A toy company sells character figures through large retail chains and renegotiates its prices with them every year. It needs a hand-worked toy robot, a cartoon character that shoots toy soda cans, for children from three years up. It is a middle-priced toy: it must feel solid and do everything the character does, but each cent comes up again at the next price talks.

The child rolls the robot along the floor, poses its head and arms, and pulls out one arm, which runs back by itself. A toy can goes into a port in the chest, and turning the key on the left shoulder shoots it out. A small companion figure rides in an open backpack. There are no batteries.

The character sheet fixes the look: a white rounded body, a domed head with a leaning yellow bulb antenna, big boots, lime fists and soles, and a light blue key and eyes. No fastener may show on the front.

The toy lives on floors and tables, gets dropped, and must pass ASTM F963 and EN 71-1. A loose small part is acceptable only with the age warning on the pack.

The maker is a contract toy firm with plastics moulding, die casting, metal stamping, wire forming, sewing, printing and hand assembly, and it buys standard hardware, textiles, electronics and packaging.

| Target | Value |
|---|---|
| Yearly volume | 100,000 |
| Height | 152 mm, within 3 mm |
| Mass, unpacked and unloaded | at most 100 g |
| Companion figure | 15 g, base up to 20 x 12 mm |
| Standing, figure aboard | no toppling on an 8° slope |
| Shot on a level floor | lands at least 0.3 m away |
| Energy of the can | at most 0.08 J |
| Arm stretch | at least 60 mm, with at most 4 N |
| Pull on any part a child can grip | 67 N |
| Twist on key and arms | 0.34 N m |
| Drop | 900 mm |

---

**What the character leaves me**

Scaled to 152 mm, the character sheet gives a torso about 45 mm wide and 51 mm high, and a head 30 mm across. I make the torso 36 mm deep, because the flared rim under the head is 35 mm across at its foot and has to stand on it. The launcher and the arm's return must both fit in there.

The play forces are a few newtons. The abuse tests set the sections: 67 N on a boot, the key or a fist, and 0.34 N m on the key. At 100,000 a year, coloured shapes like these are injection mouldings. Shells are ABS moulded in their colour, 2.2 mm thick in torso and head and 2 mm in the boots, with 1.5° of draft on torso and boots. Torso, head and legs each split into two halves. In the torso the bearings can then be half bores in the seam, and the works are laid in from one side.

**Shooting the can**

The simplest launcher is a lever on the key that kicks the can. The can falls about 64 mm to the floor, which takes 0.11 s, so landing 0.3 m away needs 2.6 m/s. The can's axis lies 17 mm from the key's, so the key would have to turn at about 155 rad/s, or 25 turns a second. No hand does that, and the energy would depend on the child. So a spring drives the can and the key only releases it.

An acetal finger slides on a 2.5 x 30 mm steel rod above the can tube, and its blade hangs through a slot behind the can. Pushing a can in drives the finger back until its tooth clicks behind the hook of a latch on the key's shaft. The spring is 19 mm free, 8.3 mm cocked and 16.5 mm fired, at 0.43 N/mm: 4.6 N falling to 1.1 N over 8.2 mm. That releases 23 mJ, so even without losses the can stays far below 0.08 J. I expect the 1.3 g can to take about 10 mJ and leave at 4 m/s.

The hook bites 1.8 mm at 7.3 mm from the key's axis, so it lets go after about 14°, and later with play. The key turns 60°. The tooth pulls within about 0.6 mm of the shaft's axis, and its 3 N mm can't lift the hook against the key's spring. A torsion spring turns the key back with 4 N mm at rest and 17 N mm at full turn.

The finger can travel 1.5 mm behind the latch. I estimate that play in sleeve and key uses up to 1.1 mm of it, which makes this the most delicate fit in the toy. A 1 mm chamfer on the tooth leads it under the hook's nose.

The key is acetal with a 5.5 mm stem. A 67 N sideways pull on the bow acts about 11 mm outside the wall: 740 N mm on 16.3 mm³ is 45 MPa, against about 65 MPa yield. The twist test puts 46 N on its stop lug at 7.45 mm radius.

**An arm that runs back**

A coil tension spring is cheap, but its moving end must travel 60 mm inside a torso that is 51 mm at its longest. A cord on a spool needs only turns. With the cord's centre at 7.5 mm radius, 75 mm of pull is 1.6 turns.

A bought flat spiral spring, 0.12 x 5 x 330 mm, sits in the spool. It has 8 turns free, 12 with the arm home and 13.6 with it out. Its rate is 0.41 N mm per radian, so the torque runs from 10 to 14 N mm and the cord pull from 1.4 to 1.9 N. Wound solid it would hold about 15 turns, so the cord ends first and acts as the stop.

The 1 mm braided polyester cord passes over a rounded saddle in the shoulder drum and down the arm, and ends in a knot behind a steel washer in the fist. A quarter turn over the saddle, at a friction coefficient of 0.2, brings the hand force to about 2.6 N. In the 67 N test the washer presses on the wrist with about 8.5 MPa.

A rigid arm would fail the test square to its length: 67 N at about 30 mm is well over 100 MPa at the root. Arms, fists and antenna are therefore plasticised PVC, Shore A 95 and 15 MPa, which bends into line with the pull. The right arm stands loose in a flared socket, so lifting it turns the drum and pulling it along its length slides it out. The left arm is bonded in.

**Joints that stay put**

Plastic rubbing on plastic would need tight fits to hold a pose, and these would wear. Greased O-rings do it instead: the shoulder bores squeeze a 1 mm ring to 0.85 mm, and the head squeezes its ring to 0.8 mm. I estimate 0.01 N m at the shoulder, where a 4 g arm asks for about 0.001. Shoulders and neck have no moulded end stops, so in the twist test they slip. The left arm does meet the key, 153° forward and 143° back.

**Standing and rolling**

Moving hips would suit the character, but then the two boots' axles would not stay parallel. The legs are bonded into the torso, with a 6 mm fore-and-aft bar through the top of each hip ball, held in sockets. Four 9 mm acetal wheels turn on 2 mm steel pins in the soles.

A sideways 67 N at the sole acts 47 mm below the thigh's top. The thigh is 9.8 mm outside and 3.2 mm inside, so 3,130 N mm on 91 mm³ gives 34 MPa. A 2 mm wall would give 39 MPa, too near the 40 to 45 MPa that ABS yields at. Neither sum counts the sharp corner where the hip ball steps down to the thigh; it needs a radius before release, which isn't in the model yet.

The soles are 42 mm long and clear the floor by just under 0.6 mm under load. On a backward slope the toy rocks 2.7° onto its heels. With the figure aboard I put the mass centre 70 mm up and 4 mm behind the middle; the heel is 20.8 mm back, so it tips at 13.5° less 2.7°, a little over 10°.

**Putting it together**

The legs are closed first round their shin panels, each with one screw, and get their soles with the wheels in. The torso front gets its buttons, is laid face down and takes can tube, rod, finger, key set, firing spring, spool, spiral spring and cover, then both drums and both legs. The rear shell closes on three screws. Two spare turns of cord are then drawn out, which winds the spring, and the right arm is threaded on, knotted and given its fist. The plug and the bonded backpack hide the torso screws. The head closes round the neck last, on one screw at the back.

The only routed item is the cord, on the right, away from the launcher. The bonded backpack and plug mean the toy is not meant to be repaired.

**Against the brief**

- Height: met, 152 mm at the bulb.
- Mass: about 85 g estimated; to be tested on first mouldings.
- Figure: met; the pocket is 33.6 mm wide at its mouth, and the rim under the head leaves 13 mm fore and aft for the way in.
- 8° slope: to be tested; a little over 10° worked out.
- Shot: to be tested; 4 m/s would give 0.46 m.
- Can energy: met; the spring gives up 23 mJ from the latch, and 31 mJ if the can is let go from the rear stop with the key held turned.
- Arm: stretch met, 75 mm; force to be tested, about 2.6 N expected.
- 67 N pull: to be tested; the thigh has the least margin and still needs its radius, and the bonds are unproven.
- Twist: to be tested; the key's lug is at 28 MPa.
- 900 mm drop: to be tested.
- ASTM F963 and EN 71-1 as a whole: not shown yet; first mouldings have to go through both.
- No fastener on the front: met; the torso and head screws enter from behind, the legs' from their inner sides.
- Volume: moulding suits 100,000 a year.
- Price: not costed. Twenty-nine different mouldings and much handwork are what the price talks will turn on.

Three other weak spots remain. The 13 x 18 mm can is a small part and needs the pack warning. The loose arm may come home crooked and need a nudge, though it should run back by itself; that stays open, and if first mouldings do it, the socket's 27° flare must change. Plasticiser from the PVC can attack ABS at the bonds, so those need an ageing test.

design.py (build123d, millimetres) builds the pieces and their assembly, and ends with product, the parts list, where each made piece names the folder of its shop programs. Its other words: bodies: what moves as one, the first standing still; joins: how the copies of a body hold; joints: a tree, each at 0 in the pose drawn; after: joints that move first; holds_by: the pair that keeps a setting, or hand, or load; flexible: thin and springy; stops: copies that meet at the end of a range; couples: gears, screws, belts and cables; followers: pushed along until they touch; rolls: how it runs on the floor; springs: their two ends; cables: drawn only; order: each copy with the way it comes from, and how far; show: about six seconds of the product at work; comes_out: pulls right out; along: threaded on before the wire is fixed; limbs: a latch, tab or flap that bends as part of its piece; carries: the load of its use; yearly: how many are made in a year; spec: the ratings, loads, sizes and flows of such a product. Part 1 of 2:

FILE: design.py
"""Soda shooting toy robot: a hand-worked play figure of injection mouldings.

The face looks along +y. Left and right are the robot's own: key, antenna and port are on the left, at -x.
Head, torso and leg pieces are drawn at their height above the floor.
"""
from functools import cache
from math import acos, copysign, cos, degrees, dist, exp, hypot, pi, radians, sin, sqrt, tan

from build123d import *


# Moulding and fits
WALL = 2.2  # shells
DRAFT, RIB_DRAFT, SHUT_OFF = 1.5, 0.7, 3.2  # degrees on skins, on ribs and on windows
RUN, PLAY, BOND, TIGHT = 0.15, 0.1, 0.05, 0.05  # a side: running, locating, bonded and pressed fits
LINE_R, BEAD_R, BEAD_SINK = 0.35, 0.8, 0.3  # half-round panel lines, and raised beads
LEAD_IN, RIB = 0.3, 1.4
GATE_ROOM = 0.5  # room for the stubs that gates leave

# Pan-head tapping screws 2.2 x 8 and their bosses
SCREW_D, SCREW_L, SCREW_HEAD_D, SCREW_HEAD_H = 2.2, 8, 4.2, 1.8
PILOT_D, CLEAR_D, BOSS_D, WELL_FLOOR = 1.75, 2.6, 4.8, 1.6  # two diameters of full thread stand in each boss
WELL_D, WELL_OUT_D = 4.9, 7.3
DOWEL_D, DOWEL_L, DOWEL_STEM_D, DOWEL_POST_D = 2, 3.5, 2.7, 4.2

# O-rings 8 x 1 and 9 x 1, fitted with silicone grease, are the friction that keeps shoulders and neck where they are set
SHOULDER_RING, NECK_RING, RING_CORD, RING_GROOVE_W = 8, 9, 1, 1.3
SHOULDER_SQUEEZE, NECK_SQUEEZE = 0.15, 0.2
PEG_R, NECK_R = (bore / 2 + RING_CORD - squeeze - RUN for bore, squeeze in ((SHOULDER_RING, SHOULDER_SQUEEZE), (NECK_RING, NECK_SQUEEZE)))

# Torso: half outline (x, z) from the top, and how far side, top and bottom round in toward each face
TORSO_TOP = 103.2
TORSO = ((0, TORSO_TOP), (7, TORSO_TOP), (13, 103.1), (17.2, 102.1), (20.3, 100), (22.1, 97.2), (22.6, 93.5), (22.6, 88), (22.3, 81),
         (21, 69), (19, 60), (16.4, 55.5), (12, 53.1), (6, 52.3), (0, 52.2))
TORSO_DEEP = 18  # each shell
CHEST_ROUND, BACK_ROUND = (5.5, 1.6, 5.5), (11, 1.6, 1.6)
PILLOW = ((0, 0), (0.6, 0), (0.98, 0.3), (1, 1))  # control points of that rounding: share of the depth, share of the rounding
LIP_IN, LIP_W, LIP_H = 1.15, 0.95, 1.2  # stepped seam
PLUG_Z, PLUG_D, PLUG_T, PLUG_L = 58.4, 7.6, 1.1, 5
TORSO_SCREWS = ((0, PLUG_Z), (-13.5, 81), (13, 95.3))
BOSS_Y = 6  # where the wells of the rear shell meet the bosses of the front one
PANEL_Y = TORSO_DEEP + 0.7  # raised chest panels
BUTTON_Z, BUTTON_D, BUTTON_PITCH, BUTTON_SINK = 95, 7, 8.8, 0.8
BUTTON_RIM, BUTTON_PANEL_W, BUTTON_PANEL_H = 0.8, 35.6, 9.6
VENDING_TOP, VENDING_SIDE, VENDING_BOTTOM = (15.8, 89.3), (13.4, 63.6), 59.6
COIN_SLOT_AT, COIN_SLOT = (8.6, 71), (3.6, 13)
CHEST_BEAD_X = 5.2
BACK_LINE = ((9.4, -17.2, 70.6), (7.9, -17.6, 68), (7.4, -17.7, 65), (7.4, -17.7, 61), (7.4, -17.4, 57), (7.4, -16, 54.6), (7.4, -13, 54), (7.4, -9, 53.5))
SEAT_Y, NOTCH_W, NOTCH_TOP = -13.5, 25.2, 102.3  # recess that takes the backpack, and the notch over it
# The flared rim under the head is part of the torso, and sweeps down into the shoulders
RIM_TOP, RIM_FOOT, RIM_SWEEP = (15, 105.2), (17.6, 101.4), 12  # (radius, z) at each end, and the radius of its hollow
RIM_LINES = (40, 90, 140)  # degrees round each shell
RIM_CROWN = 4  # degrees by which its top rises under the head

# Backpack
PACK = ((0, 112), (12, 111), (18.3, 106), (18.8, 98), (18.7, 90), (18, 80), (15.4, 73.7), (9, 69), (0, 67.6))
PACK_BACK, PACK_ROUND, PACK_WALL = -32, (5.8, 3, 5), 2
PACK_TOP, PACK_RISE, BEAD_H, BEAD_OUT = 98, 5, 2.2, 0.7  # the rim rises toward the back, degrees
MEDAL_Z, MEDAL_D, MEDAL_RING, PLAQUE = 85, 23.2, 1, (14.4, 11.5)
PACK_SCREW_X, PACK_SCREW_Z, PACK_RIVET_X, PACK_RIVET_Z = 11.6, (77, 94), 17, (83, 88, 93)

# Neck and head
NECK_COLLAR_R, NECK_BORE_R, NECK_Z, NECK_H = 6.6, 3, 106.7, 2.2
HEAD_R, HEAD_Z, DOME_Z = 14.8, RIM_TOP[1] + RUN, 120.8
HEAD_BEAD_X, HEAD_CROSS_Z = 5.6, 116
HEAD_RIVETS = ((9.3, 113.7), (11.9, 124.2))
HEAD_SCREW_Z, HEAD_SCREW_Y = 127.2, -4.4
HEAD_DOWEL = (9.3, 113.5)
EYE_X, EYE_Z, EYE_R, EYE_SINK, EYE_LAND = 3.7, 125.7, 6.4, 0.9, 8
EYEBALL, EYEBALL_R = (1.8, 6.5, 123.2), 9.9
IRIS_AT, IRIS, IRIS_LEAN, PUPIL_AT, PUPIL_R = (3, 126.8), (2.7, 1.4, 4.1), 12, (2.1, 128), 1.1
IRIS_RIM, IRIS_RIM_H = (2.85, 3.9), 0.25
GRIN = ((0, 115.1), (3, 115.3), (5.9, 116.4), (8.6, 119.1), (10.6, 120.2), (12.8, 119), (13.5, 116),
        (12.4, 112.6), (9.5, 109.6), (5, 107.6), (0, 107))
LIP_R, TEETH = 0.45, ((0, 107.7, 114.5), (4.4, 108.2, 114.8), (9.1, 110.2, 118.6))  # tooth lines are (x, from z, to z)

# Antenna, measured from the dome's centre along its lean
ANTENNA_LEAN, ANTENNA_SEAT, ANTENNA_COLLAR_R, ANTENNA_NECK_R, BULB_AT, BULB_R = 24.5, 14.4, 3.5, 2.2, 27.2, 6.4
ANTENNA_FOOT, ANTENNA_FLANGE_R, ANTENNA_ROOT_R, ANTENNA_CORE_D = 9.8, 4.8, 2.4, 2  # the flange is bonded to the inside of the dome

# Shoulders and arms
SHOULDER_Z, DRUM_IN, DRUM_OUT, DRUM_R, DRUM_END_R = 90, 22.7, 31, 6.4, 5.8
FLANGE_R, FLANGE_X, SHOULDER_RING_X, SEAM_LAND = 5.5, (17.8, 19.8), 21.4, 7.5
LEFT_SWING = (-143, 153)  # the right arm turns right round; the left one meets the key at these angles
DRUM_DOWELS, DRUM_DOWEL_L = ((19.8, -1.3), (27.4, 2.8)), 2.2
ARM_X, ARM_DROP, ARM_R = 26.2, 5.4, 2.9
# The arm's spigot cocks in the drum's socket and so turns the drum; pulled along its length it slides out
SPIGOT_R, SPIGOT_L, SPIGOT_NOSE_R, SOCKET_FLARE = 2.6, 5.1, 1.2, 27
ELBOW_DOWN, ELBOW_R, ELBOW_BACK = 11.4, 3.8, 0.8
CUFF_DOWN, CUFF_H, CUFF_R, ARM_RIB = 22.5, 3.4, 4.2, 1.9
CUFF_RELIEF, CUFF_DISH_R = 0.15, 3.6  # the cuff's underside clears the fist, and is dished over its gate
WRIST_R, WRIST_L, CORD_D, CORD_BORE_D = 2.1, 3.4, 1, 1.9
CORD_BEND, CORD_WAY_R, CORD_RISE = 3 * CORD_D, 0.7, 9  # the cord's way through the drum, and the degrees at which it enters
WASHER, KNOT_R, KNOT_ROOM = (1.3, 3.8, 0.3), 1.7, 4  # bore, outside and thickness; room in the fist for it and a figure-eight knot
RIGHT_LEAN, RIGHT_TWIST = 13, 42
ARM_PULL = 75  # where the cord runs out
# Glove: the joints (x, y, z) that each of its limbs curls through, and its radius at root and tip
LITTLE_FINGER = ((0, -1.7, -2.6), (-2, -3.5, -4.2), (-4, -5.1, -6.2), (-2.9, -5.2, -8.3), (-0.9, -4.6, -10.1), (1.3, -3.3, -8.3)), 2.9, 2.6
MIDDLE_FINGER = ((-0.8, -0.4, -1.7), (-3.1, -1, -3.9), (-5.1, -1.5, -6.4), (-3.7, -1.3, -8.8), (-1.3, -0.8, -11.1), (1.4, -0.2, -8.6)), 3.3, 2.9
FOREFINGER = ((-0.3, 1.2, -2.4), (-2.5, 2.1, -4.1), (-4.5, 2.7, -6.2), (-3.2, 3.1, -8.4), (-1.2, 3.2, -10.5), (0.9, 3.3, -8.4)), 3.2, 2.7
THUMB = ((1, 1.2, -2.1), (3.3, 3.3, -4.5), (5, 4.2, -7.3), (2.9, 2.4, -7.3)), 3.1, 2.6
HEEL = ((-0.6, -2.6, -3.7), (1.9, -1.9, -3.1), (3.4, 2.2, -3.8)), 2.8, 3.2
PALM = ((-0.8, -2.2, -6.4), (1.7, 0.3, -6.2), (-1, 2.6, -6)), 3.1, 3.3
GLOVE_CENTRE, GLOVE_BLEND = (0, 0.5, -6), 0.42  # the larger the blend, the softer the creases
GLOVE_CORE = (1.4, 10.6)  # radius and depth of the hole that cores it out

# Retractor
SPOOL_R, SPOOL_IN_R, SPOOL_FLANGE_R, SPOOL_W, SPOOL_T = 7, 5.9, 8.5, 5.4, 1.3
COVER_R, COVER_T = 7.9, 1
CORD_R = SPOOL_R + CORD_D / 2
SPOOL_AT, SPOOL_REST_D, SPOOL_FLOAT = (8.6, SHOULDER_Z - CORD_R), 12, 0.3
POST_R, POST_BORE_D, HOOK_SLOT = 2.6, 2.6, 1
HOOK_WALL, HOOK_R, HOOK_TAIL = 0.8, 0.6, 22  # the spring's outer end folds round the cup's wall and runs back so many degrees
CORD_TURNS = 2.5  # on the spool with the arm home; the first is tied round it and stays
STRIP_T, STRIP_W, STRIP_L = 0.12, 5, 330  # the cord runs out a turn before this spring winds solid
STRIP_FREE_TURNS, STRIP_TURNS = 8, 12  # out of its keeper ring, and with the arm home

# Key, measured along its shaft from the point above the port
PORT_AT, PORT_R = (-5, 70.5), 7
KEY_Z, KEY_RISE, KEY_R, STEM_R, BOW_TURN = 91, 35.5, 2.5, 2.75, 60
BOW_AT, BOW, BOW_SPLAY, BOW_HOLE = (2.9, 27.9), (3.9, 2.5, 6.2), 12, (1.1, 1.9)
KEY_STEM = ((STEM_R, 19.6), (2.5, 20), (2.45, 21.5), (2.6, 23.3), (1.7, 26.1))  # (radius, where)
KEY_RIB, KEY_COLLAR_R, KEY_COLLAR_W = (7.4, 9.8), 3.1, 1
KEY_LUG, KEY_LUG_R, KEY_STOP_R = (5.3, 7), 8.2, 6.7  # the lug that meets the torso's stops, and where these begin
KEY_SWING = 60  # degrees

# Launcher. Pushing a can in drives the finger back along its rod against the firing spring, until its tooth clicks behind the hook of the latch.
# The latch is keyed to the key's shaft: a turn of the key lifts it, and the spring shoots finger and can forward, however slowly the key is turned.
# The spring gives up 23 mJ and the can leaves at about 4 m/s with 0.01 J, under the 0.08 J of ASTM F963; it is sold with the small-parts warning
ROD_D, ROD_L, ROD_Y, ROD_Z, ROD_BOSS_D = 2.5, 30, -12.4, 81.8, 5.4  # plumb over the can, between the shells
SPRING_WIRE, SPRING_D, SPRING_COILS, SPRING_FREE, SPRING_SEAT = 0.4, 4.2, 11, 19, -10.5  # 0.43 N/mm: 4.6 N cocked, 1.1 N fired
STROKE, OVERTRAVEL = 8.2, 1.5  # of the finger, forward of the latch and behind it, where it takes up the play of sleeve and key
SLEEVE, SLEEVE_R = (-2.2, 7.3), 2.5  # the y of its ends when cocked
FINGER_W, FINGER_T, FINGER_L, KEEL = 3.6, 2.2, 12.3, (3.3, 4.3)  # the keel's front end and its depth under the rod
TOOTH_W, TOOTH_T, TOOTH_TOP, TOOTH_KNEE, TOOTH_ROOT = 2.6, 1.8, 0.3, 4.9, 5  # its top stands so far over the key's axis
TOOTH_LEAD_IN = 1  # the chamfer that leads it under the nose of the latch, which the key's spring presses low
HUB, HUB_R, KEY_FLAT = (-4.6, 0.6), 3.8, 1.7
HOOK, HOOK_BITE, HOOK_LAND, HOOK_RAMP, HOOK_ARM = (-4.3, -0.9), 1.8, 0.5, 30, 2.4  # the hook of the latch
HOOK_ROOM = 0.9  # between the hook and the key spring's rib, which it swings past
SPRING_PEG_AT, SPRING_PEG_R, SPRING_REST_Y = 5.9, 0.95, 3.6  # the key's peg and the torso's rib that the spring's legs bear on
WIRE_D, COIL_R, COIL_PITCH, COIL_TURNS, SPRING_LEGS, SPRING_PRELOAD = 0.6, 3.25, 0.66, 5, (7, 5.2), 20  # 0.21 N mm a degree

# Can and its tube, along y
CAN_R, CAN_L, CAN_WALL, CAN_NECK_R, CAN_NECK_AT, CAN_BASE_T = 6.5, 18, 1.1, 5.7, 2.9, 1.3
TUBE_R, TUBE_END, TUBE_END_T, TUBE_MOUTH, TUBE_LUG = 8.4, -2, 1.5, TORSO_DEEP - 1, 1.2
SLOT_W, SLOT_FRONT, END_SLOT = FINGER_W + 0.4, 12, (7, 2)  # the finger's way through the tube; its width in the end wall, and depth under the axis
TONGUE_W, TONGUE_ROOT, SLIT_W = 4.2, 14.9, 1
DETENT_R, DETENT_RAMP = CAN_NECK_R + 0.05, 30  # only keeps the can from dropping out: it catches 0.5 deep, and lets go at about 1.5 N

# Legs: rows of the boot are (z, half width, heel y, toe y, fullness)
LEG_X, HIP_Z, HIP_R, KNEE_R, KNEE_Z, KNEE_LINE_Z, SHIN_R = 12.2, 54.3, 6.4, 4.9, 40.6, 42.8, 6.4
THIGH_Z, HIP_TUCK = 50.3, 28  # the ball rounds in more tightly from so many degrees under its middle, and steps down to the thigh there
KNEE_LINE = (0.5, 0.15)  # radius and depth
THIGH_WALL = 3.3  # thicker than the boot's, for a pull from the side
HIP_BAR_Z, HIP_BAR_R, HIP_BAR_L = 59.5, 3, 9.5
SOLE_Z, SOLE_TOP, BOOT_TOP, BOOT_LINE_Z, BOOT_WALL = 0.8, 6.4, 37, 30, 2
BOOT = ((SOLE_TOP, 11, -21, 21.2, 2.4), (10.5, 11, -20, 20.7, 2.4), (13.7, 10.9, -18.8, 19.6, 2.3), (16.4, 10.8, -17.5, 17.6, 2.3),
        (18.3, 10.7, -16.5, 15, 2.2), (20, 10.6, -15.6, 12.1, 2.1), (23, 10.4, -13.9, 10.4, 2), (26.5, 10, -12, 9.9, 2),
        (BOOT_LINE_Z, 9.5, -10.3, 9.4, 2), (33.6, 8.6, -8.8, 8.6, 2), (BOOT_TOP, 7.1, -7.3, 7.2, 2))
# On a backward slope the toy settles on its heels: it stands so to 13 degrees, and to over 10 with 15 g in the backpack
SOLE_TAPER = ((SOLE_TOP, 0), (4.3, 0.3), (2.4, 0.7), (SOLE_Z, 1.3))
HEEL_TAPER = 0.15  # share of that taper at the heel, which so meets the floor well back
SOLE_GATE_D = 4  # the dimple that keeps the stub of the sole's gate off the floor
SOLE_WALL, LEG_SCREW_Z = 1.8, 30.2
ARCH, ARCH_DEEP, ARCH_CENTRE_Y, ARCH_TURN = (3.4, 4.6), 0.4, 10, 48  # three arches round the toe, so many degrees apart
SHIN_PANEL = ((7.2, 31.2), (8, 22), (10.3, 17.8), (14.2, 15.7), (18.5, 21.6), (16, 31.2))  # side view
SHIN_PANEL_W, SHIN_PANEL_OUT, SHIN_WEB_T = 9, 0.7, 1.8
LEG_DOWELS = ((3.6, 23.5), (7.6, 13.6), (-11, 13))  # the first two carry the shin panel
WHEEL_D, WHEEL_W, AXLE_D, AXLE_L, AXLES = 9, 5.4, 2, 10, (-8, 13)

PLUG_SPIGOT_R = WELL_D / 2 + (TORSO_DEEP + BOSS_Y - WELL_FLOOR - PLUG_L) * tan(radians(RIB_DRAFT)) - BOND
NECK_RING_Z = NECK_Z + NECK_H / 2
AXLE_Z, SOLE_GATE_Y = WHEEL_D / 2, sum(AXLES) / 2
BOOT_FLOOR_Z = AXLE_Z + AXLE_D / 2 + BOND
COIL_START = HUB[1] + RUN + WIRE_D / 2
FINGER_Y = TUBE_END + OVERTRAVEL - PLAY
CAN_Y = FINGER_Y + PLAY
SPRING_FITTED = SLEEVE[0] - SPRING_SEAT
KEY_PLACE = Location((PORT_AT[0], 0, KEY_Z), (0, KEY_RISE - 90, 0))
ANTENNA_PLACE = Location((0, 0, DOME_Z), (0, -ANTENNA_LEAN, 0))
TUBE_PLACE = Location((PORT_AT[0], 0, PORT_AT[1]))
ROD_PLACE = Location((PORT_AT[0], 0, ROD_Z))
SOCKET_PLACE = Location((ARM_X, 0, -ARM_DROP))
LEAN_PLACE = SOCKET_PLACE * Rot(0, -RIGHT_LEAN, 0)
SADDLE_AT = (LEAN_PLACE * Pos(-CORD_BEND, 0, SPIGOT_L + LEAD_IN)).position
SIDES = (1, -1)


def slope(angle):
    return tan(radians(angle))


def across(y):
    """The plane at depth y whose sketches read (x, z)."""
    return Plane.XZ.offset(-y)


def cone(a, b, ra, rb):
    a, b = Vector(a), Vector(b)
    at, length = Plane(a, z_dir=b - a), (b - a).length
    return Solid.make_cylinder(ra, length, at) if ra == rb else Solid.make_cone(ra, rb, length, at)


def pin(tip, root, d):
    """A round boss or core pin: d across at its tip, drafted toward its root."""
    return cone(tip, root, d / 2, d / 2 + (Vector(root) - Vector(tip)).length * slope(RIB_DRAFT))


def ball(centre, r, pole=(0, 1, 0)):
    return Solid.make_sphere(r, Plane(Vector(centre), z_dir=pole))


def egg(half_axes):
    """An ellipsoid about the origin, its poles on y."""
    a, b, c = half_axes
    return ball((0, 0, 0), 1).transform_geometry(Matrix([[a, 0, 0, 0], [0, b, 0, 0], [0, 0, c, 0]]))


def block(x, y, z):
    """A box between pairs of coordinates."""
    return Solid.make_box(*(abs(b - a) for a, b in (x, y, z)), Plane((min(x), min(y), min(z))))


def rib(x, z, top, root, draft=RIB_DRAFT):
    """A rib along y: x and z bound it at y = top, and it thickens toward y = root."""
    def rim(y, out):
        (x0, x1), (z0, z1) = sorted(x), sorted(z)
        return Wire.make_polygon([(x0 - out, y, z0 - out), (x1 + out, y, z0 - out), (x1 + out, y, z1 + out), (x0 - out, y, z1 + out)])
    return Solid.make_loft([rim(top, 0), rim(root, abs(root - top) * slope(draft))], ruled=True)


def mirrored_curve(half, place):
    """A closed smooth curve through a half outline and its mirror image; place puts each point in space."""
    points = [*half, *((-x, z) for x, z in half[-2:0:-1])]
    run = [0]
    for a, b in zip(points, points[1:] + points[:1]):
        run.append(run[-1] + hypot(b[0] - a[0], b[1] - a[1]))
    return Wire([Edge.make_spline([Vector(place(x, z)) for x, z in points], periodic=True, parameters=run)])


def outline(half, y, side=0.0, top=None, bottom=None):
    """A half outline as a closed curve at depth y, drawn in at its sides, top and bottom."""
    top, bottom = (side if v is None else v for v in (top, bottom))
    wide, z1, z0 = max(x for x, _ in half), half[0][1], half[-1][1]
    return mirrored_curve(half, lambda x, z: (x * (1 - side / wide), y, z0 + bottom + (z - z0) * (1 - (top + bottom) / (z1 - z0))))


def pillow(half, y0, y1, rounding, inset=0.0):
    """The outline at y0, rounding in toward a flat face at y1; inset gives the same body so far under its skin."""
    depth = y1 - y0 - copysign(1, y1 - y0) * inset
    mean = sum(rounding) / len(rounding)
    profile = Edge.make_bezier(*((along * abs(depth), turn * mean) for along, turn in PILLOW))
    stations = [profile @ (k / 20) for k in range(21)]
    return Solid.make_loft([outline(half, y0 + copysign(p.X, depth), *(inset + p.X * slope(DRAFT) + p.Y / mean * max(r - inset / 2, r / 2) for r in rounding))
                            for p in stations])


def slab(half, y0, y1, inset0, inset1):
    return Solid.make_loft([outline(half, y0, inset0), outline(half, y1, inset1)], ruled=True)


def on_skin(skin, inside, toward):
    """The point and the normal where a ray from inside leaves a skin."""
    way = Vector(toward) - Vector(inside)
    return max(skin.find_intersection_points(Axis(inside, way)), key=lambda hit: hit[0].dot(way))


def wire_along(points, r):
    """A round wire through points: laid on a skin it is a bead, taken from it a panel line."""
    path = Edge.make_spline([Vector(p) for p in points])
    with BuildPart() as wire:
        with BuildSketch(Plane(path @ 0, z_dir=path % 0)):
            Circle(r)
        sweep(path=path)
    return wire.part


def rivet(skin, x, z, r, crossed=False):
    """A dummy fastener on the back of a skin, with a domed head and perhaps a cross."""
    point, normal = on_skin(skin, (x, 0, z), (x, -1, z))
    face, high = Plane(point, x_dir=normal.cross(Vector(0, 0, 1)), z_dir=normal), 0.4 * r
    with BuildPart() as head:
        with BuildSketch(Plane.XZ):
            with BuildLine():
                Polyline((0, high), (0, -0.7), (r + 0.2, -0.7), (r + 0.2, -0.35), (0.75 * r, 0.65 * high))
                TangentArc((0, high), (0.75 * r, 0.65 * high), tangent=(1, 0))
            make_face()
        revolve(axis=Axis.Z)
        if crossed:
            for way in (Vector(0.55 * r, 0, 0), Vector(0, 0.55 * r, 0)):
                add(cone(Vector(0, 0, high) - way, Vector(0, 0, high) + way, *[LINE_R - 0.03 * bool(way.Y)] * 2), mode=Mode.SUBTRACT)
    return face.location * head.part


def pilot_hole(mouth, way, depth):
    """A cored hole for a tapping screw, with its lead-in."""
    r = PILOT_D / 2
    with BuildPart() as hole:
        with BuildSketch(Plane.XZ):
            Polygon((0, 0), (r + LEAD_IN, 0), (r, LEAD_IN), (r - depth * slope(RIB_DRAFT), depth), (0, depth), align=None)
        revolve(axis=Axis.Z)
    return facing(mouth, way) * hole.part


def screw_well(end, mouth):
    """The well for a screw's head, and the hole through its floor."""
    floor = Vector(end) + (Vector(mouth) - Vector(end)).normalized() * WELL_FLOOR
    return pin(floor, mouth, WELL_D).fuse(pin(end, floor, CLEAR_D))


def dowel(root, way, d, length):
    """A moulded locating pin with a lead-in."""
    tip = d / 2 - length * slope(RIB_DRAFT)
    with BuildPart() as peg:
        with BuildSketch(Plane.XZ):
            Polygon((0, 0), (d / 2, 0), (tip, length - LEAD_IN), (tip - LEAD_IN, length), (0, length), align=None)
        revolve(axis=Axis.Z)
    return facing(root, way) * peg.part


def socket(tip, root, d, bore):
    """A hollow post, drafted outside and inside."""
    return pin(tip, root, d).cut(cone(tip, root, bore / 2, bore / 2 - (Vector(root) - Vector(tip)).length * slope(RIB_DRAFT)))


def facing(point, way):
    """The place of a piece that stands at point with its z along way."""
    return Plane(point, z_dir=way).location


# ---------------------------------------------------------------- torso

@cache
def torso_skin(side, inset=0.0):
    return pillow(TORSO, 0, side * TORSO_DEEP, CHEST_ROUND if side > 0 else BACK_ROUND, inset)


def seat_recess(out):
    """The backpack's recess and the notch under the head, grown by out."""
    far, bead = -TORSO_DEEP - 2, max(x for x, _ in PACK) + BEAD_OUT + 2 * PLAY
    with BuildPart() as recess:
        add(Solid.make_loft([outline(PACK, y, -gap, bottom=-gap - GATE_ROOM) for y, gap in ((SEAT_Y + out, PLAY + out), (far, PLAY + out + 0.2))], ruled=True))
        if not out:
            add(block((-30, 30), (0, -30), (PACK_TOP + 0.5, 130)), mode=Mode.SUBTRACT)
            add(rib((-NOTCH_W / 2, NOTCH_W / 2), (MEDAL_Z, 110), SEAT_Y, far, DRAFT))
            add(rib((-bead, bead), (PACK_TOP - BEAD_H - PLAY, PACK_TOP + 0.5), SEAT_Y, far, DRAFT))
    return recess.part


def round_neck(r, angle, z):
    return r * cos(radians(angle)), r * sin(radians(angle)), z


def flared_rim(side):
    """Half of the rim that the head stands on, with its tick lines. At the back it overhangs the notch."""
    (r, top), (foot_r, foot) = RIM_TOP, RIM_FOOT
    with BuildPart() as rim:
        with BuildSketch(Plane.XZ):
            with BuildLine():
                Polyline(RIM_TOP, (0, top + r * slope(RIM_CROWN)), (0, foot), RIM_FOOT)
                sweep_down = RadiusArc(RIM_FOOT, RIM_TOP, RIM_SWEEP)
            make_face()
        revolve(axis=Axis((0, 0, 0), (0, 0, side)), revolution_arc=180)
        low, high = sweep_down @ 0.25, sweep_down @ 1
        for angle in RIM_LINES:
            add(cone(round_neck(low.X + 0.1, side * angle, low.Y), round_neck(high.X - 0.1, side * angle, high.Y + 0.4), LINE_R - 0.05, LINE_R - 0.05), mode=Mode.SUBTRACT)
        if side < 0:
            add(rib((-NOTCH_W / 2, NOTCH_W / 2), (MEDAL_Z, NOTCH_TOP), SEAT_Y, -TORSO_DEEP - 2, DRAFT), mode=Mode.SUBTRACT)
    return rim.part


@cache
def torso_room(side, wall):
    """What lies more than wall under the outside of a torso shell and its rim."""
    r, top = RIM_TOP[0] - wall, RIM_TOP[1] + wall * slope(RIM_CROWN) - wall
    with BuildPart() as room:
        with BuildSketch(Plane.XZ) as section:
            Polygon((0, SHOULDER_Z), (r + 2.2, SHOULDER_Z), (r + 2.2, top - 2.8), (r + 0.4, top), (0, top + r * slope(RIM_CROWN)), align=None)
            fillet(section.vertices().sort_by_distance((r + 0.4, top, 0))[0], 1.2)
        revolve(axis=Axis((0, 0, 0), (0, 0, side)), revolution_arc=180)
        add(torso_skin(side, wall))
        if side < 0:
            add(seat_recess(wall), mode=Mode.SUBTRACT)
    return room.part


def neck(side):
    """Half of the flanged post that the head turns on."""
    top = NECK_Z + NECK_H
    with BuildPart() as post:
        with BuildSketch(Plane.XZ):
            Polygon((0, RIM_TOP[1]), (NECK_COLLAR_R, RIM_TOP[1]), (NECK_COLLAR_R, NECK_Z - 0.1), (NECK_R, NECK_Z), (NECK_R, top),
                    (NECK_COLLAR_R, top + 0.1), (NECK_COLLAR_R, top + 1.6), (0, top + 2), align=None)
            with Locations((NECK_RING / 2, NECK_RING_Z)):
                Rectangle(RING_CORD, RING_GROOVE_W, align=(Align.MIN, Align.CENTER), mode=Mode.SUBTRACT)
        revolve(axis=Axis.Z, revolution_arc=180)
    return post.part if side > 0 else Rot(0, 0, 180) * post.part


def torso_openings(out=0.0):
    """Bores that lie half in each shell: shoulders, hips, and the key with its outer collar, grown by out."""
    shoulders = [cone((s * FLANGE_X[0], 0, SHOULDER_Z), (s * (DRUM_IN + 2), 0, SHOULDER_Z), *[PEG_R + RUN + out] * 2) for s in SIDES]
    hips = [ball((s * LEG_X, 0, HIP_Z), HIP_R + BOND + out) for s in SIDES]
    key = cone((0, 0, KEY_RIB[0] - 1), (0, 0, KEY_RIB[1] + 1), *[KEY_R + RUN + out] * 2)
    collar = cone((0, 0, KEY_RIB[1] + BOND), (0, 0, KEY_RIB[1] + KEY_COLLAR_W + 0.5), *[KEY_COLLAR_R + 2 * RUN + out] * 2)
    stem = cone((0, 0, KEY_RIB[1] + 1), (0, 0, 24), *[STEM_R + RUN + out] * 2)
    return [*shoulders, *hips, *(KEY_PLACE * bore for bore in (key, collar, stem))]


def seam_lands(out=0.0):
    """Lip and rebate stop short of the shoulders, the key and the rim, so that the bores there are whole all round."""
    deep, high, wide = (-2 * LIP_H, LIP_H), SEAM_LAND + out, STEM_R + RIB + out
    shoulders = [block((s * FLANGE_X[0], s * DRUM_OUT), deep, (SHOULDER_Z - high, SHOULDER_Z + high)) for s in SIDES]
    rim = block((-RIM_TOP[0] - out, RIM_TOP[0] + out), deep, (TORSO_TOP - 2 * WALL, NECK_Z))
    return [*shoulders, rim, KEY_PLACE * block((-wide, wide), deep, (KEY_RIB[1], 24))]


def hip_bar_seats(side):
    return [pin((s * LEG_X, side * (HIP_BAR_L + 2 * PLAY), HIP_BAR_Z), (s * LEG_X, 0, HIP_BAR_Z), 2 * (HIP_BAR_R + BOND)) for s in SIDES]


def neck_bore(out=0.0):
    return cone((0, 0, TORSO_TOP - 4), (0, 0, NECK_Z + NECK_H + out), *[NECK_BORE_R + out] * 2)


def key_stop(side):
    """The key's lug rests on a ramp of the rear shell, and ends its stroke on a rib of the front one."""
    if side > 0:
        return rib((-KEY_LUG_R - 0.2, -KEY_STOP_R), (KEY_LUG[0] - 0.9, KEY_RIB[0] + 1), KEY_R, TORSO_DEEP)
    foot = Rot(0, 0, BOW_TURN) * Pos(-KEY_STOP_R, -KEY_R)
    with BuildPart() as ramp:
        add(rib((-KEY_R - 1.5, 1.5), (KEY_LUG[0], KEY_RIB[0] + 1), foot.position.Y, -TORSO_DEEP))
        add(Rot(0, 0, BOW_TURN) * block((-30, 0), (-KEY_R, 30), (0, 20)), mode=Mode.SUBTRACT)
    return ramp.part


def rod_boss_top(side):
    """The front boss ends the finger's stroke, and the rear one is the seat of the firing spring."""
    return SLEEVE[1] + STROKE if side > 0 else SPRING_SEAT


def rod_hole(side):
    """The hole for one end of the guide rod, with its lead-in."""
    mouth, r = rod_boss_top(side), ROD_D / 2 + BOND
    depth = abs(ROD_Y + ROD_L * (side > 0) - mouth) + PLAY
    with BuildPart() as hole:
        with BuildSketch(Plane.XZ):
            Polygon((0, 0), (r + LEAD_IN, 0), (r, LEAD_IN), (r, depth), (0, depth), align=None)
        revolve(axis=Axis.Z)
    return ROD_PLACE * facing((0, mouth, 0), (0, side, 0)) * hole.part


def torso_ribs(side):
    """What both shells have inside: key bearing, key stop, the rib that keeps the latch on, the rod's boss, thrust pads and hip sockets."""
    root, keeper = side * TORSO_DEEP, HUB[0] - 2 * PLAY
    ribs = [KEY_PLACE * piece for piece in (rib((-KEY_STOP_R - 0.5, 14), KEY_RIB, 0, root), key_stop(side), rib((0.6, 22), (keeper - RIB, keeper), 0, root))]
    ribs.append(ROD_PLACE * pin((0, rod_boss_top(side), 0), (0, root, 0), ROD_BOSS_D))
    for s in SIDES:
        ribs.append(rib((s * (FLANGE_X[1] + RUN), s * DRUM_IN), (SHOULDER_Z - FLANGE_R - 0.8, SHOULDER_Z + FLANGE_R + 0.8), 0, root))
        ribs.append(socket((s * LEG_X, side * HIP_R, HIP_BAR_Z), (s * LEG_X, root, HIP_BAR_Z), 2 * (HIP_BAR_R + RIB), 2 * HIP_BAR_R))
    return ribs


def make_torso_front():
    floor, post_tip, (px, pz), (sx, sz) = TORSO_DEEP - WALL, -SPOOL_W / 2 - SPOOL_T - COVER_T - 3, PORT_AT, SPOOL_AT
    with BuildPart() as panels:
        with BuildSketch(across(PANEL_Y)) as faces:
            with Locations((0, BUTTON_Z)):
                RectangleRounded(BUTTON_PANEL_W, BUTTON_PANEL_H, 2.8)
            with BuildLine():
                (tx, tz), (bx, bz) = VENDING_TOP, VENDING_SIDE
                Polyline((-bx, bz), (-tx, tz), (tx, tz), (bx, bz))
                ThreePointArc((bx, bz), (0, VENDING_BOTTOM), (-bx, bz))
            make_face()
            fillet([v for v in faces.vertices() if v.Y < VENDING_TOP[1] + 0.1], 3)
        extrude(amount=3.5)
        fillet(panels.edges().group_by(Axis.Y)[-1], 0.6)
    with BuildPart() as inside:
        add(torso_ribs(1))
        for x, z in TORSO_SCREWS:
            add(pin((x, BOSS_Y, z), (x, TORSO_DEEP, z), BOSS_D))
        add(rib((-RIB / 2, RIB / 2), (50, PLUG_Z - 1.5), BOSS_Y + 1, TORSO_DEEP))
        # The rib that the key spring's standing leg bears on
        rest = COIL_R + WIRE_D / 2 + (SPRING_LEGS[0] - SPRING_REST_Y) * slope(RIB_DRAFT)
        add(KEY_PLACE * rib((rest, rest + RIB), (HOOK[1] + HOOK_ROOM, KEY_RIB[0] + 1), SPRING_REST_Y, TORSO_DEEP))
        # Hollow spool post, slotted for the spiral spring, and the ring that the spool rests on
        add(socket((sx, SPOOL_W / 2 + SPOOL_T + SPOOL_FLOAT, sz), (sx, TORSO_DEEP, sz), SPOOL_REST_D, SPOOL_REST_D - 2 * RIB))
        add(dowel((sx, TORSO_DEEP, sz), (0, -1, 0), 2 * (POST_R + TORSO_DEEP * slope(RIB_DRAFT)), TORSO_DEEP - post_tip))
        add(pin((sx, floor, sz), (sx, post_tip - 1, sz), POST_BORE_D - 0.5), mode=Mode.SUBTRACT)
        add(rib((sx, sx + POST_R + 1), (sz - HOOK_SLOT / 2, sz + HOOK_SLOT / 2), SPOOL_W / 2, post_tip - 1), mode=Mode.SUBTRACT)
        add(rib((sx + 0.5, sx + POST_R + 1), (sz - HOOK_SLOT / 2, sz + HOOK_SLOT / 2), post_tip + 1.4, post_tip - 0.2, 20), mode=Mode.SUBTRACT)
    with BuildPart() as lip:
        add(slab(TORSO, 0, -LIP_H, LIP_IN, LIP_IN + 0.05))
        add(slab(TORSO, 0, -LIP_H, LIP_IN + LIP_W, LIP_IN + LIP_W - 0.03), mode=Mode.SUBTRACT)
        add([*torso_openings(0.9), *seam_lands(2 * PLAY)], mode=Mode.SUBTRACT)
    with BuildPart() as shell:
        add(torso_skin(1))
        # Two beads run from the vending panel down under the belly
        for x in (CHEST_BEAD_X, -CHEST_BEAD_X):
            hits = [on_skin(torso_skin(1), (x, 6, 64), (x, 6 + cos(radians(a)), 64 - sin(radians(a)))) for a in range(10, 76, 8)]
            add(wire_along([point - normal * BEAD_SINK for point, normal in hits], BEAD_R))
        add([panels.part, flared_rim(1), neck(1)])
        add(torso_room(1, WALL), mode=Mode.SUBTRACT)
        add(inside.part & torso_room(1, WALL / 2).fuse(block((0, 15), (0, -10), (75, 90))))
        add(lip.part)
        add([*torso_openings(), neck_bore()], mode=Mode.SUBTRACT)
        add([*hip_bar_seats(1), rod_hole(1), *(pilot_hole((x, BOSS_Y, z), (0, 1, 0), floor - BOSS_Y + 0.2) for x, z in TORSO_SCREWS)], mode=Mode.SUBTRACT)
        # Port, and behind it the seat of the can tube with a notch for its lug
        add(pin((px, floor - 1, pz), (px, PANEL_Y + 1, pz), 2 * PORT_R), mode=Mode.SUBTRACT)
        add(pin((px, TUBE_MOUTH, pz), (px, floor - 2, pz), 2 * (TUBE_R + BOND)), mode=Mode.SUBTRACT)
        add(rib((px + PORT_R, px + TUBE_R + TUBE_LUG + GATE_ROOM), (pz - 1.1, pz + 1.1), TUBE_MOUTH, floor - 1), mode=Mode.SUBTRACT)
        # Recesses for the buttons, each with a dimple for the button's gate
        for r, depth in ((BUTTON_D / 2 + BOND, BUTTON_SINK), (1.2, BUTTON_SINK + GATE_ROOM)):
            with BuildSketch(across(PANEL_Y)):
                with Locations((0, BUTTON_Z)), GridLocations(BUTTON_PITCH, 1, 3, 1):
                    Circle(r)
            extrude(amount=depth, mode=Mode.SUBTRACT)
        with BuildSketch(across(PANEL_Y)):
            with Locations(COIN_SLOT_AT):
                Rectangle(*COIN_SLOT)
        extrude(amount=0.6, taper=15, mode=Mode.SUBTRACT)
    return shell.part


def make_torso_rear():
    back, (px, pz), (sx, sz) = -TORSO_DEEP, PORT_AT, SPOOL_AT
    rebate = slab(TORSO, 0, -LIP_H - 2 * PLAY, LIP_IN - PLAY, LIP_IN - PLAY + 0.03).cut(*seam_lands())
    with BuildPart() as inside:
        add(torso_ribs(-1))
        # The screws' wells, tied to the wall where they stand close to it
        for x, z in TORSO_SCREWS:
            add(pin((x, BOSS_Y, z), (x, back, z), WELL_OUT_D))
        (_, low), _, (x, high) = TORSO_SCREWS
        add([rib((-2.4, 2.4), (50, low - 2.6), -2 * LIP_H, back), rib((x - 2, x + 2), (high + 2.6, HEAD_Z), -2 * LIP_H, back)])
        # Socket for the spool post, a rib behind the can tube, and one that stops the finger
        add(socket((sx, -SPOOL_W / 2 - SPOOL_T - COVER_T - SPOOL_FLOAT, sz), (sx, back, sz), 2 * (POST_R + RIB), 2 * (POST_R + BOND)))
        add(rib((px - 2.3, px + 1.7), (pz - PORT_R - 1, pz - PORT_R - 1 + RIB), TUBE_END - TUBE_END_T - PLAY, back))
        add(rib((px - RIB / 2, px + RIB / 2), (pz, pz + 4), FINGER_Y - FINGER_T - OVERTRAVEL, back))
        add(torso_room(-1, WALL / 2).fuse(block((-30, 30), (0, BOSS_Y), (50, TORSO_TOP))), mode=Mode.INTERSECT)
        add(rebate.cut(slab(TORSO, 0, -LIP_H - 2 * PLAY, WALL + PLAY, WALL + PLAY - 0.03)), mode=Mode.SUBTRACT)
    with BuildPart() as shell:
        add(torso_skin(-1))
        for s in SIDES:
            add(wire_along([on_skin(torso_skin(-1), (s * x, -8, 63), (s * x, y, z))[0] for x, y, z in BACK_LINE], LINE_R), mode=Mode.SUBTRACT)
        add(seat_recess(0), mode=Mode.SUBTRACT)
        add([flared_rim(-1), neck(-1)])
        add(torso_room(-1, WALL), mode=Mode.SUBTRACT)
        add(rebate, mode=Mode.SUBTRACT)
        add(inside.part)
        add([*torso_openings(), neck_bore()], mode=Mode.SUBTRACT)
        add([*hip_bar_seats(-1), rod_hole(-1)], mode=Mode.SUBTRACT)
        add([screw_well((x, BOSS_Y, z), (x, back - 1, z)) for x, z in TORSO_SCREWS], mode=Mode.SUBTRACT)
        add(pin((0, back + PLUG_T, PLUG_Z), (0, back - 1, PLUG_Z), PLUG_D + 2 * PLAY), mode=Mode.SUBTRACT)
    return shell.part


def make_screw_plug():
    """Hides the lowest torso screw; its face lies on z = 0."""
    r, spigot = PLUG_D / 2, PLUG_SPIGOT_R
    with BuildPart() as plug:
        with BuildSketch(Plane.XZ):
            Polygon((0, 0), (r - 0.25, 0), (r, 0.25), (r, PLUG_T), (spigot + 0.05, PLUG_T), (spigot, PLUG_L - LEAD_IN), (spigot - LEAD_IN, PLUG_L),
                    (spigot - 1.1, PLUG_L), (spigot - 1.2, PLUG_T), (0, PLUG_T), align=None)
        revolve(axis=Axis.Z)
    return plug.part


def make_button():
    """A low dome inside a raised rim."""
    r, dome = BUTTON_D / 2, BUTTON_D / 2 - BUTTON_RIM
    with BuildPart() as button:
        with BuildSketch(Plane.XZ):
            with BuildLine():
                Polyline((0, 1.9), (0, 0), (r - 0.2, 0), (r, 0.2), (r, 1.5), (r - 0.25, 1.8), (dome + 0.25, 1.8), (dome, 1.5))
                TangentArc((0, 1.9), (dome, 1.5), tangent=(1, 0))
            make_face()
        revolve(axis=Axis.Z)
    return button.part


@cache
def pack_skin(inset=0.0):
    return pillow(PACK, SEAT_Y, PACK_BACK, PACK_ROUND, inset)


def pack_rim(below=0.0):
    """The plane of the backpack's mouth, lowered by below."""
    return Plane((0, SEAT_Y, PACK_TOP - below), x_dir=(1, 0, 0), z_dir=(0, slope(PACK_RISE), 1))


def make_backpack():
    r, face = MEDAL_D / 2, PACK_BACK - 0.7
    with BuildPart() as bead:
        add(pack_skin(-BEAD_OUT))
        split(bisect_by=pack_rim(BEAD_H), keep=Keep.TOP)
    with BuildPart() as pack:
        add([pack_skin(), bead.part])
        split(bisect_by=pack_rim(), keep=Keep.BOTTOM)
        # Medallion: a raised ring round a disc, and a plain plaque on that
        with BuildSketch(Plane.XY.offset(MEDAL_Z)):
            Polygon((0, PACK_BACK + 1), (0, face + 0.4), (r - MEDAL_RING - 0.1, face + 0.4), (r - MEDAL_RING + 0.3, face), (r - 0.3, face),
                    (r + 0.3, PACK_BACK + 0.2), (r + 0.3, PACK_BACK + 1), align=None)
        revolve(axis=Axis((0, 0, MEDAL_Z), (0, 1, 0)))
        with BuildSketch(across(face + 0.4)):
            with Locations((0, MEDAL_Z)):
                RectangleRounded(*PLAQUE, 0.9)
        extrude(amount=0.35, taper=42)
        add([rivet(pack_skin(), s * PACK_SCREW_X, z, 1.5, crossed=True) for s in SIDES for z in PACK_SCREW_Z])
        add([rivet(pack_skin(), s * PACK_RIVET_X, z, 0.6) for s in SIDES for z in PACK_RIVET_Z])
        add(pack_skin(PACK_WALL), mode=Mode.SUBTRACT)
    return pack.part


# ---------------------------------------------------------------- head

@cache
def head_skin(side, inset=0.0, below=0.0):
    """Half of the head, inset under its skin and running on downward by below. Its underside follows the top of the torso's rim."""
    r, foot = HEAD_R - inset, HEAD_Z - below
    with BuildPart() as head:
        with BuildSketch(Plane.XZ):
            with BuildLine():
                Polyline((0, DOME_Z + r), (0, foot + r * slope(RIM_CROWN)), (r, foot), (r, DOME_Z))
                RadiusArc((r, DOME_Z), (0, DOME_Z + r), -r)
            make_face()
        revolve(axis=Axis.Z, revolution_arc=180)
    return head.part if side > 0 else Rot(0, 0, 180) * head.part


def antenna_seat(out=0.0):
    with BuildPart() as seat:
        add(cone((0, 0, ANTENNA_FOOT), (0, 0, HEAD_R + 2), *[ANTENNA_ROOT_R + BOND + out] * 2))
        add(cone((0, 0, ANTENNA_SEAT - BOND - out), (0, 0, HEAD_R + 2), *[ANTENNA_COLLAR_R + PLAY + out] * 2))
    return ANTENNA_PLACE * seat.part


def head_shelf(side):
    """The shelf that grips the neck."""
    with BuildPart() as shelf:
        add(rib((-HEAD_R, HEAD_R), (NECK_Z + 0.15, NECK_Z + NECK_H - 0.15), 0, side * HEAD_R))
        add(cone((0, 0, HEAD_Z), (0, 0, DOME_Z), *[NECK_R + RUN] * 2), mode=Mode.SUBTRACT)
    return shelf.part


def eye_prism():
    with BuildPart() as prism:
        with BuildSketch(across(2)):
            with Locations((EYE_X, EYE_Z), (-EYE_X, EYE_Z)):
                Circle(EYE_R)
        extrude(amount=-HEAD_R - 4)
    return prism.part


def eye_recess():
    """The sunk field for the eyes. Its wall stands square to the dome, and so leaves no thin edge."""
    middle, r = HEAD_R - EYE_SINK / 2, EYE_R + GATE_ROOM
    edge = [(EYE_X + r * cos(radians(a)), EYE_Z - DOME_Z + r * sin(radians(a))) for a in range(180, 540, 15)]
    rays = [Vector(x, 0, z) / sqrt(middle ** 2 - x ** 2 - max(z, 0) ** 2) + Vector(0, 1, 0) for x, z in edge]
    with BuildPart() as recess:
        add(Solid.make_loft([Wire([Edge.make_spline([Vector(0, 0, DOME_Z) + ray * y for ray in rays], periodic=True, parameters=list(range(len(rays) + 1)))])
                             for y in (2, HEAD_R + 1)], ruled=True))
        split(bisect_by=Plane.YZ, keep=Keep.TOP)
        mirror(about=Plane.YZ)
        add(head_skin(1, EYE_SINK), mode=Mode.SUBTRACT)
    return recess.part


def make_head_front():
    """The face."""
    on_face = lambda x, z: (x, sqrt(HEAD_R ** 2 - x ** 2), z)
    lips = mirrored_curve(GRIN, lambda x, z: (x, 0, z))
    with BuildPart() as grin:
        add(wire_along([on_face(p.X, p.Z) for p in (lips @ (k / 48 % 1) for k in range(-1, 26))], LIP_R))
        split(bisect_by=Plane.YZ, keep=Keep.TOP)
        mirror(about=Plane.YZ)
    with BuildPart() as inside:
        add(head_shelf(1))
        for s in SIDES:
            x, z = s * HEAD_DOWEL[0], HEAD_DOWEL[1]
            add(socket((x, 0, z), (x, HEAD_R, z), DOWEL_POST_D, DOWEL_D))
        add(head_skin(1, WALL / 2), mode=Mode.INTERSECT)
    with BuildPart() as shell:
        add(head_skin(1))
        add([cone(on_face(at, low), on_face(at, high), LINE_R, LINE_R) for x, low, high in TEETH for at in {x, -x}], mode=Mode.SUBTRACT)
        add(grin.part)
        add(eye_recess(), mode=Mode.SUBTRACT)
        add(head_skin(1, WALL, 1), mode=Mode.SUBTRACT)
        add(inside.part)
        add([antenna_seat(), cone((0, 2, HEAD_SCREW_Z), (0, HEAD_R, HEAD_SCREW_Z), *[BOSS_D / 2 + 0.4] * 2)], mode=Mode.SUBTRACT)
    return shell.part


def make_head_rear():
    end, crest = (0, HEAD_SCREW_Y + WELL_FLOOR, HEAD_SCREW_Z), sqrt((HEAD_R - BEAD_SINK) ** 2 - HEAD_BEAD_X ** 2)
    dowels = [(s * HEAD_DOWEL[0], 0, HEAD_DOWEL[1]) for s in SIDES]
    with BuildPart() as trim:
        # Two beads run up the back and over the crown
        with BuildLine(Plane.YZ.offset(HEAD_BEAD_X)) as path:
            Line((-crest, HEAD_Z + 2 * PLAY), (-crest, DOME_Z))
            RadiusArc((-crest, DOME_Z), (0, DOME_Z + crest), crest)
        with BuildSketch(Plane.XY.offset(HEAD_Z + 2 * PLAY)):
            with Locations((HEAD_BEAD_X, -crest)):
                Circle(BEAD_R)
        sweep(path=path.line)
        mirror(about=Plane.YZ)
    with BuildPart() as cross_lines:
        with BuildSketch(Plane.XZ):
            with Locations((HEAD_R, HEAD_CROSS_Z)):
                RegularPolygon(LINE_R, 4)
        revolve(axis=Axis((0, 0, 0), (0, 0, -1)), revolution_arc=degrees(acos(HEAD_BEAD_X / HEAD_R)))
        mirror(about=Plane.YZ)
    with BuildPart() as inside:
        add([head_shelf(-1), pin(end, (0, -HEAD_R, HEAD_SCREW_Z), WELL_OUT_D), *(pin((x, y, z), (x, -HEAD_R, z), DOWEL_STEM_D) for x, y, z in dowels)])
        add(head_skin(-1, WALL / 2), mode=Mode.INTERSECT)
    with BuildPart() as shell:
        add(head_skin(-1))
        add(cross_lines.part, mode=Mode.SUBTRACT)
        add([trim.part, *(rivet(head_skin(-1), s * x, z, 1.3, crossed=True) for s in SIDES for x, z in HEAD_RIVETS)])
        add(head_skin(-1, WALL, 1), mode=Mode.SUBTRACT)
        add([inside.part, *(dowel(root, (0, 1, 0), DOWEL_D - 2 * BOND, DOWEL_L) for root in dowels)])
        add([antenna_seat(), screw_well(end, (0, -HEAD_R - 1, HEAD_SCREW_Z))], mode=Mode.SUBTRACT)
    return shell.part

def make_eyes():
    """The eye insert. Its boss reaches through the face and takes the head's screw."""
    y, tip = EYEBALL[1], (0, HEAD_SCREW_Y + WELL_FLOOR, HEAD_SCREW_Z)
    eyeball = ball(EYEBALL, EYEBALL_R, (1, 0, 0))
    centre, normal = on_skin(eyeball, (IRIS_AT[0], y, IRIS_AT[1]), (IRIS_AT[0], y + 1, IRIS_AT[1]))
    iris = Plane(centre - normal * 0.85, x_dir=normal.cross(Vector(0, 0, 1)), z_dir=normal).location * Rot(90, -IRIS_LEAN, 0) * egg(IRIS)
    pupil, normal = on_skin(iris, (PUPIL_AT[0], y, PUPIL_AT[1]), (PUPIL_AT[0], y + 1, PUPIL_AT[1]))
    with BuildPart() as rim:
        with BuildSketch(across(EYE_LAND)):
            with Locations(IRIS_AT):
                Ellipse(*IRIS_RIM, rotation=IRIS_LEAN)
        extrude(amount=-HEAD_R)
        add(ball(EYEBALL, EYEBALL_R + IRIS_RIM_H, (1, 0, 0)), mode=Mode.INTERSECT)
    with BuildPart() as eyes:
        add([eyeball, rim.part])
        add(iris)
        add(ball(pupil + normal * 0.55, PUPIL_R, (1, 0, 0)), mode=Mode.SUBTRACT)
        split(bisect_by=Plane.YZ, keep=Keep.TOP)
        mirror(about=Plane.YZ)
        add(eye_prism(), mode=Mode.INTERSECT)
        split(bisect_by=across(EYE_LAND), keep=Keep.BOTTOM)
        add(head_skin(1, EYE_SINK), mode=Mode.SUBTRACT)
        add(pin(tip, (0, HEAD_R - 1, HEAD_SCREW_Z), BOSS_D))
        add(pilot_hole(tip, (0, 1, 0), SCREW_L), mode=Mode.SUBTRACT)
    return eyes.part


def make_antenna():
    """Along z from the centre of the head's dome."""
    foot, collar, dome = ANTENNA_FOOT, ANTENNA_SEAT + 2.7, HEAD_R - WALL - BOND
    rim, root = ((r, sqrt(dome ** 2 - r ** 2)) for r in (ANTENNA_FLANGE_R, ANTENNA_ROOT_R))
    waist, belly = (ANTENNA_NECK_R, collar + 1.3), (BULB_R * sin(radians(48)), BULB_AT - BULB_R * cos(radians(48)))
    with BuildPart() as antenna:
        with BuildSketch(Plane.XZ):
            with BuildLine():
                Polyline((0, BULB_AT + BULB_R), (0, foot), (ANTENNA_FLANGE_R, foot + 0.1), rim)
                RadiusArc(rim, root, -dome)
                Polyline(root, (ANTENNA_ROOT_R, ANTENNA_SEAT), (ANTENNA_COLLAR_R, ANTENNA_SEAT + 0.05), (ANTENNA_COLLAR_R, collar - 1))
                RadiusArc((ANTENNA_COLLAR_R, collar - 1), (ANTENNA_NECK_R + 0.25, collar), -1.2)
                Line((ANTENNA_NECK_R + 0.25, collar), waist)
                Spline(waist, belly, tangents=((0, 1), (cos(radians(48)), sin(radians(48)))))
                ThreePointArc(belly, (BULB_R, BULB_AT), (0, BULB_AT + BULB_R))
            make_face()
        revolve(axis=Axis.Z)
        add(pin((0, 0, BULB_AT + 1.2), (0, 0, foot - 1), ANTENNA_CORE_D - 0.1), mode=Mode.SUBTRACT)
    return antenna.part


# ---------------------------------------------------------------- arms

def round_saddle(angle, r=CORD_BEND):
    """A point on the cord's bend in the drum, and the way the cord runs there; the angle rises from +x."""
    a = radians(angle)
    return SADDLE_AT + Vector(cos(a), 0, sin(a)) * r, Vector(sin(a), 0, -cos(a))


def cord_way():
    """The cord enters the peg through a funnel and runs over a round saddle into the arm's socket."""
    start, along = round_saddle(90 + CORD_RISE, CORD_BEND - CORD_D / 2 + CORD_WAY_R)
    with BuildPart() as way:
        with BuildSketch(Plane(start, z_dir=along)):
            Circle(CORD_WAY_R)
        revolve(axis=Axis(SADDLE_AT, (0, 1, 0)), revolution_arc=90 + CORD_RISE)
        add(cone(start, start - along * 5, CORD_WAY_R, CORD_WAY_R + 1.3))
    return way.part


def spigot(side=0.0, end=0.0, foot=-1.5, flare=0.0):
    """The arm's round-nosed spigot; grown at its side and end, and flared toward its foot, it is the socket."""
    r, top, throat = SPIGOT_R + side, SPIGOT_L + end, 0.2
    wall = ((r + (throat - foot) * slope(flare), foot), (r, throat)) if flare else ((r, foot),)
    with BuildPart() as peg:
        with BuildSketch(Plane.XZ) as section:
            Polygon((0, foot), *wall, (r, top), (0, top), align=None)
            fillet(section.vertices().sort_by_distance((r, top, 0))[0], SPIGOT_NOSE_R + end)
        revolve(axis=Axis.Z)
    return peg.part


def drum_half(side):
    """Half of a drum, along x from the robot's middle. Its socket opens downward: the arm stands plumb in it or leans outward."""
    with BuildPart() as half:
        with BuildSketch(Plane.XZ) as section:
            Polygon((FLANGE_X[0], 0), (DRUM_OUT, 0), (DRUM_OUT - 0.3, DRUM_END_R), (DRUM_IN + 0.1, DRUM_R), (DRUM_IN, PEG_R), (FLANGE_X[1], PEG_R),
                    (FLANGE_X[1] - 0.02, FLANGE_R), (FLANGE_X[0] + 0.06, FLANGE_R), align=None)
            fillet(section.vertices().sort_by(Axis.X)[-2], 1.6)
            with Locations((SHOULDER_RING_X, SHOULDER_RING / 2)):
                Rectangle(RING_GROOVE_W, RING_CORD, align=(Align.CENTER, Align.MIN), mode=Mode.SUBTRACT)
        revolve(axis=Axis((0, 0, 0), (-side, 0, 0)), revolution_arc=180)
        add(LEAN_PLACE * spigot(0.12, 0.02, -2.5, SOCKET_FLARE), mode=Mode.SUBTRACT)
        add(SOCKET_PLACE * spigot(BOND, BOND), mode=Mode.SUBTRACT)
        add(cord_way(), mode=Mode.SUBTRACT)
    return half.part


def make_shoulder_drum():
    """The half at +y, with the dowels."""
    with BuildPart() as drum:
        add(drum_half(1))
        add([dowel((x, 0, z), (0, -1, 0), DOWEL_D - 2 * BOND, DRUM_DOWEL_L) for x, z in DRUM_DOWELS])
    return drum.part


def make_drum_cover():
    """The half at -y, which closes the cord's way and the socket."""
    with BuildPart() as cover:
        add(drum_half(-1))
        add([pin((x, -DRUM_DOWEL_L - LEAD_IN, z), (x, 0, z), DOWEL_D - BOND) for x, z in DRUM_DOWELS], mode=Mode.SUBTRACT)
    return cover.part


def ribbed_tube(a, b):
    """A length of the arm's ribbed hose, from a to b."""
    length = (Vector(b) - Vector(a)).length
    stations = [1.1 + k * ARM_RIB for k in range(int(length / ARM_RIB))]
    waist = ARM_R - 0.17
    with BuildPart() as tube:
        with BuildSketch(Plane.XZ):
            with BuildLine():
                for z in stations:
                    ThreePointArc((waist, z), (ARM_R, z + ARM_RIB / 2), (waist, z + ARM_RIB))
                Polyline((waist, stations[-1] + ARM_RIB), (0, stations[-1] + ARM_RIB), (0, stations[0]), (waist, stations[0]))
            make_face()
        revolve(axis=Axis.Z)
    return facing(a, Vector(b) - Vector(a)) * tube.part


def make_arm():
    """Hangs along -z from the mouth of the drum's socket."""
    elbow, wrist = (0, -ELBOW_BACK, -ELBOW_DOWN), -CUFF_DOWN - CUFF_H
    with BuildPart() as arm:
        with BuildSketch(Plane.XZ) as cuff:
            Polygon((0, -CUFF_DOWN + 0.2), (0, wrist - WRIST_L), (WASHER[1] / 2, wrist - WRIST_L), (WRIST_R, wrist - WRIST_L + 0.4), (WRIST_R, wrist),
                    (WRIST_R + 0.3, wrist), (WRIST_R + 0.4, wrist + GATE_ROOM), (CUFF_DISH_R - 0.2, wrist + GATE_ROOM), (CUFF_DISH_R, wrist + CUFF_RELIEF),
                    (CUFF_R, wrist + CUFF_RELIEF), (CUFF_R + 0.05, -CUFF_DOWN), align=None)
            top, bottom = cuff.vertices().sort_by(Axis.X)[-1], cuff.vertices().sort_by(Axis.X)[-2]
            fillet(top, 1.3)
            fillet(cuff.vertices().sort_by_distance(bottom)[0], 0.5)
        revolve(axis=Axis.Z)
        add([spigot(), ribbed_tube((0, 0, 0), elbow), ball(elbow, ELBOW_R, (0, 0, 1)), ribbed_tube(elbow, (0, 0, -CUFF_DOWN - 1))])
        # The cord's bore, cored from both ends
        add([pin((0, 0, -ELBOW_DOWN - 2), (0, 0, z), CORD_BORE_D - 0.2) for z in (SPIGOT_L + 1, wrist - WRIST_L - 1)], mode=Mode.SUBTRACT)
    return arm.part


def glove_skin():
    """One smooth skin, lofted from wrist to knuckles over fingers, thumb and palm, which blend into each other."""
    limbs = []
    for joints, root, tip in (LITTLE_FINGER, MIDDLE_FINGER, FOREFINGER, THUMB, HEEL, PALM):
        path = Edge.make_spline([Vector(p) for p in joints])
        limbs.append([(tuple(path @ (k / 32)), root + (tip - root) * k / 32) for k in range(33)])

    def skin(down, turn):
        way, inner, outer = (sin(radians(down)) * cos(radians(turn)), sin(radians(down)) * sin(radians(turn)), cos(radians(down))), 0, 12
        while outer - inner > 0.001:
            reach = (inner + outer) / 2
            point = [c + w * reach for c, w in zip(GLOVE_CENTRE, way)]
            inside = sum(exp(max(r - dist(point, at) for at, r in limb) / GLOVE_BLEND) for limb in limbs) > 1
            inner, outer = (reach, outer) if inside else (inner, reach)
        return Vector(point)

    turns, downs = range(90, 451, 6), (1, 3, *range(6, 175, 6), 177, 179)
    rings = [Wire([Edge.make_spline([skin(down, turn) for turn in turns[:-1]], periodic=True, parameters=list(turns))]) for down in downs]
    return Solid.make_loft([Vertex(skin(0, 0)), *rings, Vertex(skin(180, 0))])


@cache
def make_left_fist():
    """Hangs along -z from the wrist; the palm looks along +x."""
    with BuildPart() as fist:
        add(glove_skin())
        split(bisect_by=Plane.XY, keep=Keep.BOTTOM)
        # The socket for the wrist, and under it the room for the cord's washer and knot
        add(pin((0, 0, -WRIST_L - WASHER[2] - PLAY), (0, 0, 1), 2 * (WRIST_R + BOND)), mode=Mode.SUBTRACT)
        add(dowel((0, 0, 0), (0, 0, -1), 2 * KNOT_R + 0.2, WRIST_L + KNOT_ROOM), mode=Mode.SUBTRACT)
        add(dowel((0, 0, 0), (0, 0, -1), 2 * GLOVE_CORE[0], GLOVE_CORE[1]), mode=Mode.SUBTRACT)
    return fist.part


def make_right_fist():
    with BuildPart() as fist:
        add(make_left_fist())
        mirror(about=Plane.YZ, mode=Mode.REPLACE)
    return fist.part


def make_cord_washer():
    """Bought. The cord's knot bears on it, and it spreads the pull over the end of the wrist."""
    bore, outside, thick = WASHER
    with BuildPart() as washer:
        with BuildSketch():
            Circle(outside / 2)
            Circle(bore / 2, mode=Mode.SUBTRACT)
        extrude(amount=-thick)
    return washer.part
